**Hand-over after the visit to a sewing and craft wholesaler**

The customer sells to home sewers, craft groups and schools. They want hand-held pinking shears that cut a broad, rounded wave instead of the usual small zigzag, to slow fraying in cotton and to trim felt and paper. They expect to take 50,000 pairs a year.

**The cut**
- Wave 15 to 20 mm from crest to crest and at least 2.5 mm deep.
- At least 60 mm of waved edge, cutting right to the tips.
- One to three layers of cotton. A 50 N squeeze should put at least 40 N on the cloth at the tips.
- The blades open at least 60 degrees, so that work can be laid well in.

**The hand**
- The thumb opening is at least 28 x 22 mm. The other opening takes three fingers and is at least 55 x 18 mm.
- The grips feel full and smooth on both faces, with no sink marks.
- Closed length is at most 250 mm, to fit the customer's tray. Mass is at most 180 g.

**Use and abuse**
- Schoolchildren squeeze hard. 150 N at the grips, on a jammed cut or fully closed, must leave nothing bent or broken.
- The setting should last 20,000 cuts without retightening.
- The shears live in damp cupboards and are wiped with a wet cloth. The blades must not rust.
- It must be possible to resharpen them.

**Cost and maker**

The customer's shelf price is about 15 euros, so we need a factory cost of 4.50 euros or less. The maker is a scissors factory. It has no bench labour for matching blades in pairs, so any two halves must work together, and none for finishing grips by hand.

# The design

**What the hand and the cloth ask**

The worst load is a 150 N squeeze with the cut jammed near the pivot. The squeeze acts about 104 mm behind the pivot and the first crest is 30 mm in front, so the edge sees 150 x 104 / 30 = 520 N and the pivot 520 + 150 = 670 N. At the tips the difficulty is the opposite: little force arrives there, and cloth tries to wedge the blades apart.

**Getting a wave to shear**

1. **Folded blades.** The wave must stand across the cutting plane, so each blade needs depth at its edge and little elsewhere. I press each from 2.66 mm strip and turn one margin inward as a flange whose rim carries the wave. Solid blades would fill about 11 x 95 x 2.6 mm more steel each, or 21 g. The pair would go from 166 g to about 208 g, over the limit, and need more machining. Pressed strip also serves the cost target.

2. **Edges beside the pivot.** If the edges ran on a line through the pivot, all 71 mm would close at once. Here they run 11 to 12 mm to one side, so the crossing point travels from heel to tip. The first teeth meet 40 degrees from shut.

3. **Waves as arcs about the pivot.** Pitch is 18 mm, depth 3 mm, and there are four waves from 25 mm radius. One blade starts with a valley, the other with a crest. Every point of a rim keeps its radius as the blades turn, so the two waves match at any angle.

4. **Only the edges touch.** The rim falls away 3 degrees behind the edge, and the leading face is ground at 82 degrees. Regrinding that face sharpens the shears.

5. **Flat lands near the pivot.** Beyond 40 degrees the waves no longer guide each other. A land at the wave's mid-height on each flange bears on the other and keeps the flanges in line until the teeth return.

6. **Steel.** Both blades are stainless 420, hardened to about 54 HRC, for edge life in damp storage.

**Keeping the edges pressed together**

7. **A sprung pivot.** A rigid nut has only the blades' flex to store its setting, so a little wear would release it. Three 12 x 5.2 x 0.5 mm disc springs in series are pressed in 3 x 0.22 = 0.66 mm and pull with about 280 N. Wear of 0.1 mm then costs about an eighth of the pull.

8. **A ridge behind the bolt.** An acetal spacer sits between the plates. Its curved ridge, 7.5 mm from the pivot, is the finger blade's only rest during a cut besides the crossing edges. At radius r the edges get 280 x 7.5 / (7.5 + r): about 55 N at the first crest and 20 N at the tips. The spacer's boss stays 0.5 mm short of the finger blade, so it takes none of this.

9. **The bolt turns with one blade.** Its 6.03 mm seat is pressed into the thumb blade's 6 mm hole. The finger blade turns on a 5.94 mm journal, which bears 670 / (5.94 x 2.66) = 42 MPa. A phosphor bronze washer, keyed on two flats, keeps the blade's drag off the nut.

**Grips that are full but do not sink**

10. **Moulded on short tangs.** Carrying the strip on round both loops would take some 300 mm of 8 mm wide steel, about 40 g net of the plastic it displaces, and bring the shears to about 206 g. I stop the tangs inside the necks and mould the grips round them, keyed through two 3.3 mm holes each. No screws or fitting are needed, which serves the cost. From its crank to the neck the thumb shank is about 10 mm wide; 150 N at 72 mm gives 10,800 / 43 = 251 MPa, low for hardened 420.

11. **PA6-GF30.** The loops carry the whole squeeze in bending, so I choose glass-filled nylon over weaker ABS. Damp takes about 40% off its dry strength, so the 150 N test must be done on grips that have taken up moisture.

12. **Two shots.** The loops are about 10 to 14 mm thick, which would sink if moulded solid. A slot, 2 mm wide at its floor, cores each loop from the back, and a second shot of the same resin fills it flush.

13. **Cranked thumb shank.** It leaves the blade line at about 30 degrees, so that the closed loops lie side by side with their centres about 45 mm apart. In line, they would overlap.

14. **The stop.** A lug on the thumb loop lands on the finger loop when the tips have crossed by 1.5 mm. That leaves room for flex, scatter in the mouldings and regrinding.

**Making 50,000 pairs**

- **Blades:** blanked from annealed strip. The 1.6 mm inside bend is tight, so the flange is turned up in two draws with an anneal between. Waves and holes are cut soft, with grinding stock. After hardening, the hole, lands, rim and leading face are ground from common datums, so that blades need no pairing.
- **Grips:** injection moulded round finished blades, with 1.5 degrees of draft and the parting at the widest line.
- **Spacer:** injection moulded, with boss and ridge in one mould half so that their heights agree.
- **Bolt:** stainless 420, cold headed with its flats, thread rolled, hardened, then ground on seat and journal.
- **Washer:** stamped and tumbled.
- **Bought:** disc springs to DIN 2093 and a thin M5 nut to ISO 4035 with a nylon locking patch.

**Putting a pair together**

1. Mould a grip on each washed blade, then fill its core.
2. Press the bolt through the thumb blade from outside.
3. Slip on the spacer, flat back to the thumb blade and ridge toward the grips.
4. Add the finger blade, flange toward flange.
5. Add the washer, then the three springs, turned alternately, the first with its rim on the washer.
6. Oil the pivot. Run the nut to first touch and 300 degrees further: 0.8 x 300 / 360 = 0.67 mm, the springs' travel. Try the cut to the tips.

**Verdict against the brief**

| Target | Verdict |
|---|---|
| Wave 15 to 20 mm, 2.5 mm deep | Met: 18 and 3 mm |
| 60 mm of waved edge | Met: 71 mm |
| 40 N at the tips from 50 N | Met: 45 to 47 N |
| One to three layers, to the tips | To be tested |
| Opening 60 degrees | Met: 142 degrees |
| Thumb and finger openings | Met: 32 x 26 and 66 x 22 mm at the widest |
| Full, smooth grips, no sink | To be tested; the lug is solid and 5.5 mm thick, and must be cored if it sinks |
| Length 250 mm, mass 180 g | Met: 242 mm and 166 g |
| 150 N without damage | To be tested |
| 20,000 cuts on one setting | To be tested |
| No rust on the blades | To be tested |
| Resharpening | Met: one ground face per blade |
| Any two halves work together | To be tested on the first lot |
| 4.50 euros | Not costed; pressed blades, moulded-on grips and a single nut serve it, but two draws, grinding and five mouldings count against it. The maker must price them before tooling |

The long shanks are the price of the sprung pivot. The levers alone give 53 to 55 N, and friction at washer, ridge and edges takes about 8 N. With the loops 16 mm nearer the pivot, the shortest effective arm would be 84 mm and give 50 x 84 / 95 - 8 = 36 N, too little. Softer springs would recover some of it but weaken the tips, where 20 N is already the least pressure. Both shanks therefore run straight on for 16 mm behind the pivot before they turn toward the grips: the shortest arm is 100 mm and gives 50 x 100 / 95 - 8 = 45 N, enough even if friction takes 12 N. This costs 16 mm of closed length and about 9 g of steel, and it raises the load of a jammed cut on the edge from 440 to 520 N, which the 150 N test must cover.

Two more points stay open. The bolt's press seat is short, 2.3 mm. A 150 N jam tips the bolt with up to 670 x 7.86 = 5,270 Nmm, and the springs hold its head square with at most 280 x 5.75 = 1,610 Nmm. Whether the seat carries the rest must be worked out before release; if not, it has to be longer. The disc springs are blackened spring steel, so they need their oil in damp storage, and a wet cloth can take it off. They should become stainless, with the pull worked out afresh.

design.py (build123d, millimetres) builds the pieces and their assembly, and ends with product, the parts list, where each made piece names the folder of its shop programs. Its other words: bodies: what moves as one, the first standing still; joins: how the copies of a body hold; joints: a tree, each at 0 in the pose drawn; holds_by: the pair that keeps a setting, or hand, or load; stops: copies that meet at the end of a range; order: each copy with the way it comes from, and how far; show: about six seconds of the product at work; stands: false if it is held, hung or bolted down; yearly: how many are made in a year; spec: the ratings, loads, sizes and flows of such a product; tolerances: datums, sizes and fits that matter, by piece.

FILE: design.py
"""Wave-edge pinking shears: two flanged blades with moulded-on handles, on one sprung pivot bolt."""

from functools import cache
from math import radians, sin, sqrt, tan

from build123d import *


# Blades: pivot at the origin, tip toward +x, outer face on z = 0, flange standing up on the +y side.
STRIP = 2.66  # stock thickness
GAP = 5.2  # between the two plates
MESH = STRIP + GAP / 2  # height at which the two flanges meet
TIP, TIP_R, CORNER_R = 95, 4.5, 2
BACK = (TIP - 0.5, 3.8), (41, -4), (-15, -11)  # the blunt back, from tip to heel
FOLD_R, FOLD_X, FOLD_Y = 750, 62, 8.2  # the flange rises from a bow with this radius and apex
KNEE = -8  # where that bow ends
SHANK = 16  # straight on behind the knee: holds the loops far enough back for 40 N at the tips
BEND_R, BEND_ANGLE, LEG = 1.6, 80, 3.8  # tight for this steel: turned up in two draws with an anneal between
HEEL_H = 4.8  # the low flange behind the pivot
RAMP, LAND, LAND_END = -3, 0, 19.5  # along x; wide open, the flat lands bear on each other and keep the waves in line
LEAD, WAVE = 21, 25  # radii at which the relieved rim and its first wave begin
PITCH, DEPTH, WAVES = 18, 3, 4
WAVE_R = ((PITCH / 4) ** 2 + (DEPTH / 2) ** 2) / DEPTH
EDGE_GAP = 0.02  # closed by the disc springs, which rock the blades about the spacer's ridge
RELIEF = 3  # degrees that the rim falls away behind the edge, so that only the edges touch as the blades flex
BEVEL_ANGLE, BEVEL_OUT = 82, 4.35  # the ground leading face, and its crests' distance from the fold
EDGE_OUT = BEVEL_OUT - DEPTH / 2 / tan(radians(BEVEL_ANGLE))  # the same at the wave's mid-height
EDGE_Y, EDGE_Z = FOLD_Y + EDGE_OUT, MESH - EDGE_GAP / 2
PIVOT_D = 6
THUMB_CRANK, FINGER_CRANK = (16, -35), (100, 2)  # radius, angle
THUMB_TANG, FINGER_TANG = 46, 39.5  # straight run from the crank into the handle
THUMB_BACK = (-50.9, 8.7), (-78.4, 15.7)  # corners of the tang
FINGER_BACK = (-48.4, -7.8), (-68.4, -18.8), (-65.4, -9.3)
KEY_D = 3.3  # holes that key the handles to the tangs
THUMB_KEYS, FINGER_KEYS = ((-58.4, 16.2), (-68.9, 20.2)), ((-52.9, -4.3), (-59.9, -7.8))

# Handles: the neck's end face is on x = 0, the loop toward +x, the front (the bolt head's side) is +z.
THUMB_SEAT = Pos(-47.9, 12.69, STRIP) * Rot(0, 180, 22)  # on its blade
FINGER_SEAT = Pos(-45.4, -2.81, STRIP) * Rot(0, 0, 168)
TILT = 2.5  # each handle leans from its own plate toward the middle, so that the loops meet
THUMB_PARTING, FINGER_PARTING = Plane(Rot(0, TILT, 0)), Plane(Rot(0, -TILT, 0))
DRAFT, NECK_R = 1.5, 0.8
LUG = (59.5, -19), (57.3, -26), (68, -29.4), (76.5, -22), (85, -7), (70, -18)  # the closing stop, flat on the finger loop once the tips have crossed
LUG_FRONT, LUG_BACK, LUG_R = 4, 1.5, 1
# Control sections round each loop: outside x, y; hole x, y; then height, width of the outer
# shoulder and width of the hole's flare, first on the front and then on the back
THUMB_LOOP = [
    (57.5, 20.5, 56.5, 11.5, 6.5, 3.5, 3, 6.5, 2, 2),
    (32.5, 12, 49.5, 8.5, 7, 2.5, 8, 5.5, 2, 2.5),
    (15, 10, 46, 5.5, 6.5, 2.5, 18, 4.5, 2.5, 3),
    (0.5, 9, 44.5, 2.5, 6.5, 3, 23, 4, 2.5, 3),
    (-17.5, 7, 44.5, -0.5, 6.5, 3.5, 25, 4, 2.5, 3),
    (-17, -8, 45, -3, 6.5, 3, 25, 4, 2.5, 3),
    (0, -9, 46, -5.5, 6.5, 3, 23, 4, 2.5, 3),
    (14, -9.5, 48, -8, 6.5, 2.5, 18, 4.5, 2.5, 3),
    (28.5, -11, 51.5, -11, 7, 1.5, 10, 5, 2, 2.5),
    (44, -15, 56.5, -14, 7, 1.5, 4.5, 6, 2, 2),
    (62, -24.5, 62.5, -15, 6.5, 4, 3, 7, 2, 2.5),
    (74.5, -22.5, 69.5, -13.5, 6.5, 6, 3, 7.5, 2.5, 3.5),
    (87, -10.5, 75, -7, 6, 8, 3, 7.5, 3, 4.5),
    (90.5, 4, 77, 0, 6, 9, 3, 7.5, 3, 5),
    (84, 17, 75.5, 8, 6, 8, 3, 7.5, 3, 4.5),
    (71.5, 23, 67.5, 13, 6.5, 5, 3.5, 7.5, 2.5, 3),
]
FINGER_LOOP = [
    (-14.5, -1, 23, 15.5, 5, 2, 5, 4.5, 2, 3),
    (-14.5, -15.5, 22, 12.5, 5, 2.5, 5, 4.5, 2.5, 3),
    (3.5, -8.5, 22, 8.5, 5, 2.5, 5, 4.5, 2.5, 3),
    (14.5, -5, 24, 3.5, 5.5, 2, 5, 4.5, 2.5, 3),
    (25.5, -3.5, 29.5, -0.5, 6, 1.5, 3, 4, 2, 2),
    (38.5, -4, 44, 3, 6.5, 1.5, 2.5, 3.5, 2, 2),
    (56.5, 1.5, 57.5, 11, 7.5, 2, 3.5, 3, 2, 2.5),
    (76.5, 16, 68, 20, 8.5, 2, 5, 2.5, 2.5, 2.5),
    (90.5, 35, 76, 32, 8.5, 3, 7, 2, 3, 3.5),
    (91, 49, 79, 40, 8.5, 3, 8.5, 2, 3.5, 4),
    (82.5, 54.5, 77, 45.5, 9, 2.5, 7, 2, 3, 3.5),
    (70, 54, 70.5, 44.5, 9, 1.5, 6, 2.5, 2, 3),
    (57.5, 46.5, 59.5, 34, 8.5, 1.5, 7, 3.5, 2, 3.5),
    (36, 34.5, 42, 26, 7.5, 1.5, 6.5, 4.5, 2, 3.5),
    (20.5, 26.5, 31, 22, 6, 1.5, 5.5, 4.5, 2, 3),
    (4.5, 13, 25.5, 18.5, 5, 2, 5.5, 4.5, 2, 3),
]
# The loops are full and smooth on both faces. So thick a section would sink in one shot: it is cored out from the back,
# and a second shot of the same resin fills the core flush. Floor and line of each core
CORE_W, CORE_H, CORE_R = 2, 12, 0.8
THUMB_CORE = 1.5, [(33.5, 6), (33, 0), (35.5, -7.5), (50, -14.5), (65, -19), (77, -12.5), (82.5, -1.5), (79.5, 11), (69, 17),
                   (53, 14.5), (36.5, 9)]
FINGER_CORE = 3.5, [(20.5, 20), (34, 28.5), (49, 35.5), (61.5, 43), (74.5, 49.5), (84, 45), (82.5, 33), (67, 14.5), (46, 2)]

# Pivot. The springs pull with 280 N, which presses the edges together with 55 N at the first crest and 20 N at the tips.
HEAD_D, HEAD_RIM, HEAD_H, HEAD_R = 11.5, 1.2, 2.5, 0.4
SEAT_D = PIVOT_D + 0.03  # ground, and pressed into the thumb blade
JOURNAL_D, JOURNAL_L = PIVOT_D - 0.06, 2 * MESH + 1.3  # runs through the finger blade and into the washer
FLATS_AF, FLATS_FROM = 5.1, 2 * MESH - 0.5  # key the washer; they face along the blade, clear of the cutting load
THREAD_D, THREAD_PITCH, BOLT_L, LEAD_IN = 5, 0.8, 17.2, 0.4  # ISO metric M5
SPACER_FRONT, SPACER_REAR, SPACER_W, SPACER_T, SPACER_R = 7, 11, 13.8, 2, 2.5
SPACER_TURN = 4.7  # its side lies along the thumb blade's flange, which turns it
BOSS_D, BOSS_H, BORE_D = 9.6, GAP - 0.5, PIVOT_D + 0.2  # stays clear of the finger blade, and takes none of the pull
RIDGE_R, RIDGE_W, RIDGE_H, RIDGE_EDGE = 7.5, 3, GAP + 0.04, 0.25  # wholly under the finger blade at every opening
RIDGE_FROM, RIDGE_ARC = 157, 62  # opposite the cutting point throughout the stroke
WASHER_D, WASHER_T, WASHER_PLAY = 12.5, 1.52, 0.12  # keyed, so that the blade can't drag the nut round
DISC_D, DISC_BORE, DISC_T, DISC_FREE, DISCS = 12, 5.2, 0.5, 0.9, 3  # disc springs to DIN 2093, in series
DISC_H = DISC_FREE - 0.22  # as fitted; 0.1 of wear in the pivot costs an eighth of the pull
NUT_AF, NUT_H, NUT_CHAMFER = 8, 2.5, 0.5  # ISO 4035 M5

OPENING, SHUT, WIDE = 23, 13, 155.1
LEAN, PIVOT_H = 69, 124.1


def bow(x):
    return FOLD_Y - (x - FOLD_X) ** 2 / (2 * FOLD_R)


def fold_line(start, end, run, crank=None):
    """The fold's bow from x = start to end, the shank and its crank if there is one, and a straight run."""
    with BuildLine():
        line = [Spline(*((x, bow(x)) for x in (start, (start + end) / 2, end)))]
        if crank:
            line.append(PolarLine(line[-1] @ 1, SHANK, direction=line[-1] % 1))
            line.append(JernArc(line[-1] @ 1, line[-1] % 1, *crank))
        line.append(PolarLine(line[-1] @ 1, run, direction=line[-1] % 1))
    return Wire(line)


THUMB_FOLD = fold_line(TIP, KNEE, THUMB_TANG, THUMB_CRANK)
FINGER_FOLD = fold_line(TIP, KNEE, FINGER_TANG, FINGER_CRANK)
BEVEL_PATH = fold_line(TIP + 2, WAVE, WAVE)  # runs out beside the pivot
WAVE_PLANE = Plane(Pos(0, 0, EDGE_Z - EDGE_Y * tan(radians(RELIEF))) * Rot(90 + RELIEF, 0, 0))


def across(fold):
    """The upright plane at a fold's start, with x pointing out over the flange."""
    return Plane(fold @ 0, x_dir=(fold % 0).cross(Vector(0, 0, 1)), z_dir=-(fold % 0))


def wave_point(radius, height):
    """Raised where the edge bows inward, so that its mean line stays level on the relieved rim."""
    return radius, height + (FOLD_Y - bow(sqrt(radius**2 - EDGE_Y**2))) * tan(radians(RELIEF))


def wave_line(first):
    """The waves as radius and height, and half a wave past the tip; first is 1 to begin with a crest, -1 with a valley."""
    points = [wave_point(WAVE + k * PITCH / 4, first * DEPTH / 2 * sin(radians(90 * k))) for k in range(4 * WAVES + 3)]
    with BuildLine() as line:
        Line(wave_point(LEAD, 0), points[0])
        for k in range(0, len(points) - 1, 2):
            ThreePointArc(*points[k:k + 3])
        fillet(line.vertices().sort_by(Axis.X)[1], WAVE_R)
    return line.wire()


THUMB_WAVE, FINGER_WAVE = wave_line(-1), wave_line(1)


def blade(fold, wave, back, keys):
    with BuildPart() as part:
        with BuildSketch() as plate:
            with BuildLine():
                add(fold)
                Line(fold @ 0, BACK[0])
                ThreePointArc(*BACK)
                Polyline(BACK[2], *back, fold @ 1)
            make_face()
            fillet(plate.vertices().sort_by_distance(BACK[0])[0], TIP_R)
            fillet([plate.vertices().sort_by_distance(p)[0] for p in (BACK[2], *back)], CORNER_R)
            Circle(PIVOT_D / 2, mode=Mode.SUBTRACT)
            with Locations(*keys):
                Circle(KEY_D / 2, mode=Mode.SUBTRACT)
        extrude(amount=STRIP, dir=(0, 0, 1))
        with BuildSketch(across(fold)):  # flange
            with BuildLine():
                bend = JernArc((0, STRIP / 2), (1, 0), BEND_R + STRIP / 2, BEND_ANGLE)
                PolarLine(bend @ 1, LEG, BEND_ANGLE)
            trace(line_width=STRIP)
        sweep(path=fold)
        with BuildSketch(Plane.XZ):  # heel, ramp and land
            Polygon((-TIP, HEEL_H), (RAMP, HEEL_H), (LAND, EDGE_Z), (LAND_END, EDGE_Z), (LAND_END, 2 * MESH), (-TIP, 2 * MESH), align=None)
        extrude(amount=TIP, both=True, mode=Mode.SUBTRACT)
        with BuildSketch(WAVE_PLANE):  # waves, in arcs about the pivot
            with BuildLine():
                add(wave)
                Polyline(wave @ 0, wave @ 0 + (0, GAP), wave @ 1 + (0, GAP), wave @ 1)
            make_face()
        revolve(axis=Axis(WAVE_PLANE.origin, WAVE_PLANE.y_dir), revolution_arc=60, mode=Mode.SUBTRACT)
        with BuildSketch(across(BEVEL_PATH)):  # bevel of the cutting edge
            with Locations((BEVEL_OUT, MESH + DEPTH / 2)):
                Rectangle(4 * DEPTH, STRIP, rotation=BEVEL_ANGLE, align=(Align.CENTER, Align.MAX))
        sweep(path=BEVEL_PATH, mode=Mode.SUBTRACT)
    return part.part


@cache
def make_thumb_blade():
    return blade(THUMB_FOLD, THUMB_WAVE, THUMB_BACK, THUMB_KEYS)


@cache
def make_finger_blade():
    return blade(FINGER_FOLD, FINGER_WAVE, FINGER_BACK, FINGER_KEYS)


def half_section(out, inward, hole, side, height, shoulder, flare):
    """Control points from the outer parting line over wall, shoulder, crown and flare to the hole's waist."""
    up, lean = Vector(0, 0, side), tan(radians(DRAFT))
    out_h, hole_h = height - side * out.Z, height - side * hole.Z
    rim = out + up * out_h + inward * shoulder
    outward = (rim - hole - up * hole_h).normalized()
    mouth = hole + up * hole_h + outward * flare
    wall = out + (up + inward * lean) * max(0.8 * out_h - shoulder / 2, out_h / 4)
    throat = hole + (up + outward * lean) * max(0.8 * hole_h - flare / 2, hole_h / 4)
    flat = (rim - mouth).length / 10
    return [out, wall, rim, rim + (inward - outward) * flat, mouth + outward * flat, mouth, throat, hole]


def loop(rows, parting):
    """Neck and loop as one closed loft, through four blended sections to a row."""
    slope = parting.x_dir.Z / parting.x_dir.X
    nets = []
    for before, row, after in zip(rows[-1:] + rows, rows, rows[1:] + rows):
        out, hole = (Vector(x, y, x * slope) for x, y in (row[:2], row[2:4]))
        inward = Vector(before[1] - after[1], after[0] - before[0]).normalized()
        nets.append(half_section(out, inward, hole, 1, *row[4:7]) + half_section(out, inward, hole, -1, *row[7:])[::-1])
    knots = [0, 0, 0, 0, 1, 2, 3, 4, 5, 5, 5, 5]
    sections = []
    for k in range(len(rows)):
        for t in (0, 0.25, 0.5, 0.75):
            blend = (1 - t) ** 3, 3 * t**3 - 6 * t**2 + 4, 3 * (t + t**2 - t**3) + 1, t**3  # cubic B-spline
            net = [sum((nets[k + j - 3][i] * w / 6 for j, w in enumerate(blend)), Vector()) for i in range(16)]
            sections.append(Wire([Edge.make_bspline(half, knots, 3) for half in (net[:8], net[8:])]))
    return Solid.make_loft([*sections, sections[0]])


def core(floor, line):
    with BuildPart() as part:
        for depth in (0, CORE_H):
            with BuildSketch(Plane.XY.offset(floor - depth)):
                SlotArc(Edge.make_spline(line), CORE_W + 2 * depth * tan(radians(DRAFT)))
        loft(ruled=True)
        fillet(part.edges().group_by(Axis.Z)[-1], CORE_R)
    return part.part


def grip(body, lug=None):
    """A handle's outer form, which both shots together fill."""
    with BuildPart() as part:
        add(body)
        split(bisect_by=Plane.YZ)
        fillet(part.faces().filter_by(Plane.YZ).edges(), NECK_R)
        if lug:
            add(lug)
            fillet(part.edges(Select.NEW), LUG_R)
    return part.part


@cache
def thumb_grip():
    with BuildPart() as lug:
        with BuildSketch(THUMB_PARTING) as outline:
            with BuildLine():
                Polyline(*LUG[4:], *LUG[:3])
                ThreePointArc(*LUG[2:5])
            make_face()
            fillet(outline.vertices(), CORNER_R)
        extrude(outline.sketch, LUG_FRONT, taper=DRAFT)
        extrude(outline.sketch, -LUG_BACK, taper=DRAFT)
        fillet(lug.faces().filter_by(THUMB_PARTING).edges(), LUG_R)
    return grip(loop(THUMB_LOOP, THUMB_PARTING), lug.part)


@cache
def finger_grip():
    return grip(loop(FINGER_LOOP, FINGER_PARTING))


def handle(form, *hollows):
    with BuildPart() as part:
        add(form)
        add(hollows, mode=Mode.SUBTRACT)
    return part.part


def infill(form, hollow):
    with BuildPart() as part:
        add(form)
        add(hollow, mode=Mode.INTERSECT)
    return part.part


def make_thumb_handle():
    return handle(thumb_grip(), core(*THUMB_CORE), THUMB_SEAT.inverse() * make_thumb_blade())


def make_finger_handle():
    return handle(finger_grip(), core(*FINGER_CORE), FINGER_SEAT.inverse() * make_finger_blade())


def make_thumb_infill():
    return infill(thumb_grip(), core(*THUMB_CORE))


def make_finger_infill():
    return infill(finger_grip(), core(*FINGER_CORE))


def make_spacer():
    # Its back lies on the thumb blade, and the finger blade rides on the ridge
    with BuildPart() as part:
        with BuildSketch():
            with Locations(((SPACER_FRONT - SPACER_REAR) / 2, 0)):
                RectangleRounded(SPACER_FRONT + SPACER_REAR, SPACER_W, SPACER_R)
        extrude(amount=SPACER_T)
        fillet(part.edges().group_by(Axis.Z)[0], BEND_R)
        with BuildSketch(Plane.XY.offset(SPACER_T)):
            Circle(BOSS_D / 2)
        extrude(amount=BOSS_H - SPACER_T, taper=DRAFT)
        with BuildSketch(Plane.XY.offset(SPACER_T)):
            with BuildLine(mode=Mode.PRIVATE):
                arc = CenterArc((0, 0), RIDGE_R, RIDGE_FROM, RIDGE_ARC)
            SlotArc(arc, RIDGE_W)
        extrude(amount=RIDGE_H - SPACER_T, taper=DRAFT)
        fillet(part.edges().group_by(Axis.Z)[-1], RIDGE_EDGE)
        Hole(BORE_D / 2)
    return part.part


def make_pivot_bolt():
    with BuildPart() as part:
        with BuildSketch(Plane.XZ) as half:
            with BuildLine():
                Polyline((HEAD_D / 2, HEAD_RIM), (HEAD_D / 2, 0), (SEAT_D / 2, 0), (SEAT_D / 2, LEAD_IN - STRIP),
                         (JOURNAL_D / 2, -STRIP), (JOURNAL_D / 2, LEAD_IN - JOURNAL_L), (THREAD_D / 2, -JOURNAL_L),
                         (THREAD_D / 2, LEAD_IN - BOLT_L), (THREAD_D / 2 - LEAD_IN, -BOLT_L), (0, -BOLT_L), (0, HEAD_H))
                TangentArc((0, HEAD_H), (HEAD_D / 2, HEAD_RIM), tangent=(1, 0))
            make_face()
            fillet(half.vertices().group_by(Axis.X)[-1], HEAD_R)
        revolve(axis=Axis.Z)
        with Locations((0, 0, -FLATS_FROM)), GridLocations(FLATS_AF + PIVOT_D, 0, 2, 1):
            Box(PIVOT_D, PIVOT_D, BOLT_L, align=(Align.CENTER, Align.CENTER, Align.MAX), mode=Mode.SUBTRACT)
    return part.part


def make_wear_washer():
    with BuildPart() as part:
        Cylinder(WASHER_D / 2, WASHER_T, align=(Align.CENTER, Align.CENTER, Align.MIN))
        with BuildSketch():
            Circle((JOURNAL_D + WASHER_PLAY) / 2)
            Rectangle(FLATS_AF + WASHER_PLAY, WASHER_D, mode=Mode.INTERSECT)
        extrude(amount=WASHER_T, mode=Mode.SUBTRACT)
    return part.part


def make_disc_spring():
    with BuildPart() as part:
        with BuildSketch(Plane.XZ):
            Polygon((DISC_D / 2, 0), (DISC_D / 2, DISC_T), (DISC_BORE / 2, DISC_H), (DISC_BORE / 2, DISC_H - DISC_T), align=None)
        revolve(axis=Axis.Z)
    return part.part


def make_lock_nut():
    with BuildPart() as part:
        with BuildSketch(Plane.XZ):
            r, c = NUT_AF / 2, NUT_CHAMFER
            Polygon((0, 0), (r, 0), (r + 2 * c, 1.6 * c), (r + 2 * c, NUT_H - 1.6 * c), (r, NUT_H), (0, NUT_H), align=None)
        revolve(axis=Axis.Z)
        with BuildSketch():
            RegularPolygon(r, 6, major_radius=False)
        extrude(amount=NUT_H, mode=Mode.INTERSECT)
        Hole(THREAD_D / 2)
    return part.part


PIVOT = Pos(0, 0, PIVOT_H) * Rot(90, 0, 0)
FINGER = PIVOT * Rot(0, 0, 180 - LEAN) * Pos(0, 0, -MESH)
THUMB = PIVOT * Rot(0, 0, OPENING - LEAN) * Rot(0, 180, 0) * Pos(0, 0, -MESH)
OVER = Rot(180, 0, 0)
WASHER = THUMB * Pos(0, 0, 2 * MESH)
STACK = [WASHER * Pos(0, 0, WASHER_T + k * DISC_H) for k in range(DISCS + 1)]

if __name__ == "__main__":
    assembly = Compound(children=[
        FINGER * make_finger_blade(),  # Finger blade-1
        FINGER * FINGER_SEAT * make_finger_handle(),  # Finger handle-1
        FINGER * FINGER_SEAT * make_finger_infill(),  # Finger infill-1
        THUMB * make_thumb_blade(),  # Thumb blade-1
        THUMB * THUMB_SEAT * make_thumb_handle(),  # Thumb handle-1
        THUMB * THUMB_SEAT * make_thumb_infill(),  # Thumb infill-1
        THUMB * OVER * make_pivot_bolt(),  # Pivot bolt-1
        THUMB * Pos(0, 0, STRIP) * Rot(0, 0, SPACER_TURN) * make_spacer(),  # Spacer-1
        WASHER * make_wear_washer(),  # Wear washer-1
        *[(STACK[k + 1] * OVER if k % 2 else STACK[k]) * make_disc_spring() for k in range(DISCS)],  # Disc spring
        STACK[-1] * make_lock_nut(),  # Lock nut-1
    ])

product = {
    "name": "Pinking shears",
    "yearly": 50000,
    "pieces": {
        "Thumb blade": {"folder": "thumb_blade", "material": "stainless steel 420", "finish": "satin stainless steel"},
        "Finger blade": {"folder": "finger_blade", "material": "stainless steel 420", "finish": "satin stainless steel"},
        # Glass-filled nylon, since a full squeeze would yield ABS at the finger loop's root
        "Thumb handle": {"folder": "thumb_handle", "material": "PA6-GF30", "finish": "black plastic"},
        "Finger handle": {"folder": "finger_handle", "material": "PA6-GF30", "finish": "black plastic"},
        "Thumb infill": {"folder": "thumb_infill", "material": "PA6-GF30", "finish": "black plastic"},
        "Finger infill": {"folder": "finger_infill", "material": "PA6-GF30", "finish": "black plastic"},
        "Pivot bolt": {"folder": "pivot_bolt", "material": "stainless steel 420", "finish": "stainless steel",
                       "threads": [{"male": True, "d": THREAD_D, "pitch": THREAD_PITCH,
                                    "from": [0, 0, -JOURNAL_L - THREAD_PITCH], "to": [0, 0, -BOLT_L]}]},
        "Spacer": {"folder": "spacer", "material": "acetal (POM)", "finish": "white plastic"},
        "Wear washer": {"folder": "wear_washer", "material": "phosphor bronze", "finish": "bronze"},
        "Disc spring": {"bought": f"disc spring DIN 2093 {DISC_D} x {DISC_BORE} x {DISC_T}, free height {DISC_FREE}",
                        "material": "spring steel", "finish": "blackened steel"},
        "Lock nut": {"bought": "ISO4035 M5 with nylon locking patch"},
    },
    "bodies": {"finger half": ["Finger blade-1", "Finger handle-1", "Finger infill-1"],
               "thumb half": ["Thumb blade-1", "Thumb handle-1", "Thumb infill-1", "Pivot bolt-1", "Spacer-1", "Wear washer-1",
                              "Disc spring-1", "Disc spring-2", "Disc spring-3", "Lock nut-1"]},
    "joins": [["Thumb handle-1", "Thumb blade-1", "overmould"], ["Finger handle-1", "Finger blade-1", "overmould"],
              ["Thumb infill-1", "Thumb handle-1", "overmould"], ["Finger infill-1", "Finger handle-1", "overmould"],
              ["Pivot bolt-1", "Thumb blade-1", "press"]],
    # The springs' pull holds any opening, by friction at washer, ridge and edges.
    "joints": [{"name": "open", "type": "hinge", "on": "finger half", "moves": "thumb half", "at": [0, 0, PIVOT_H], "axis": [0, -1, 0],
                "range": [SHUT - OPENING, WIDE - OPENING], "holds_by": ["Wear washer-1", "Finger blade-1"]}],

    "stops": [{"joint": "open", "at": SHUT - OPENING, "between": ["Thumb handle-1", "Finger handle-1"]},
              {"joint": "open", "at": WIDE - OPENING, "between": ["Thumb handle-1", "Finger blade-1"]}],

    "order": [
        {"put": ["Thumb blade-1"]},
        {"put": ["Thumb handle-1"], "from": [1, 0, 0], "travel": 40},  # moulded round the tang, not slid on
        {"put": ["Thumb infill-1"], "from": [0, 1, 0], "travel": 20},
        {"put": ["Pivot bolt-1"], "from": [0, -1, 0], "travel": 25},
        {"put": ["Spacer-1"], "from": [0, 1, 0], "travel": 25},
        {"group": "finger half", "steps": [
            {"put": ["Finger blade-1"]},
            {"put": ["Finger handle-1"], "from": [0, 0, -1], "travel": 40},  # moulded round the tang, not slid on
            {"put": ["Finger infill-1"], "from": [0, 1, 0], "travel": 20},
        ]},
        {"put": ["@finger half"], "from": [0, 1, 0], "travel": 25},
        {"put": ["Wear washer-1"], "from": [0, 1, 0], "travel": 15},
        *[{"put": [f"Disc spring-{k + 1}"], "from": [0, 1, 0], "travel": 15} for k in range(DISCS)],
        # The pivot is oiled, and the nut goes 300 degrees past first touch, which sets the springs.
        {"put": ["Lock nut-1"], "from": [0, 1, 0], "travel": 15},
    ],
    "show": [{"move": {"open": 60}, "seconds": 1.4}, {"move": {"open": SHUT - OPENING}, "seconds": 1.6},
             {"move": {"open": 35}, "seconds": 1}, {"move": {"open": SHUT - OPENING}, "seconds": 1.4}, {"move": {"open": 0}, "seconds": 0.6}],
    "stands": False,
    "tolerances": {"Pivot bolt": {"features": [{"at": [SEAT_D / 2, 0, -STRIP / 2], "size": "h6"}]},
                   "Thumb blade": {"features": [{"at": [0, 0, STRIP / 2], "size": "H6"}]}},
    "spec": {"grams": 166, "loads": [{"joint": "open", "newtons": 150}]},
}
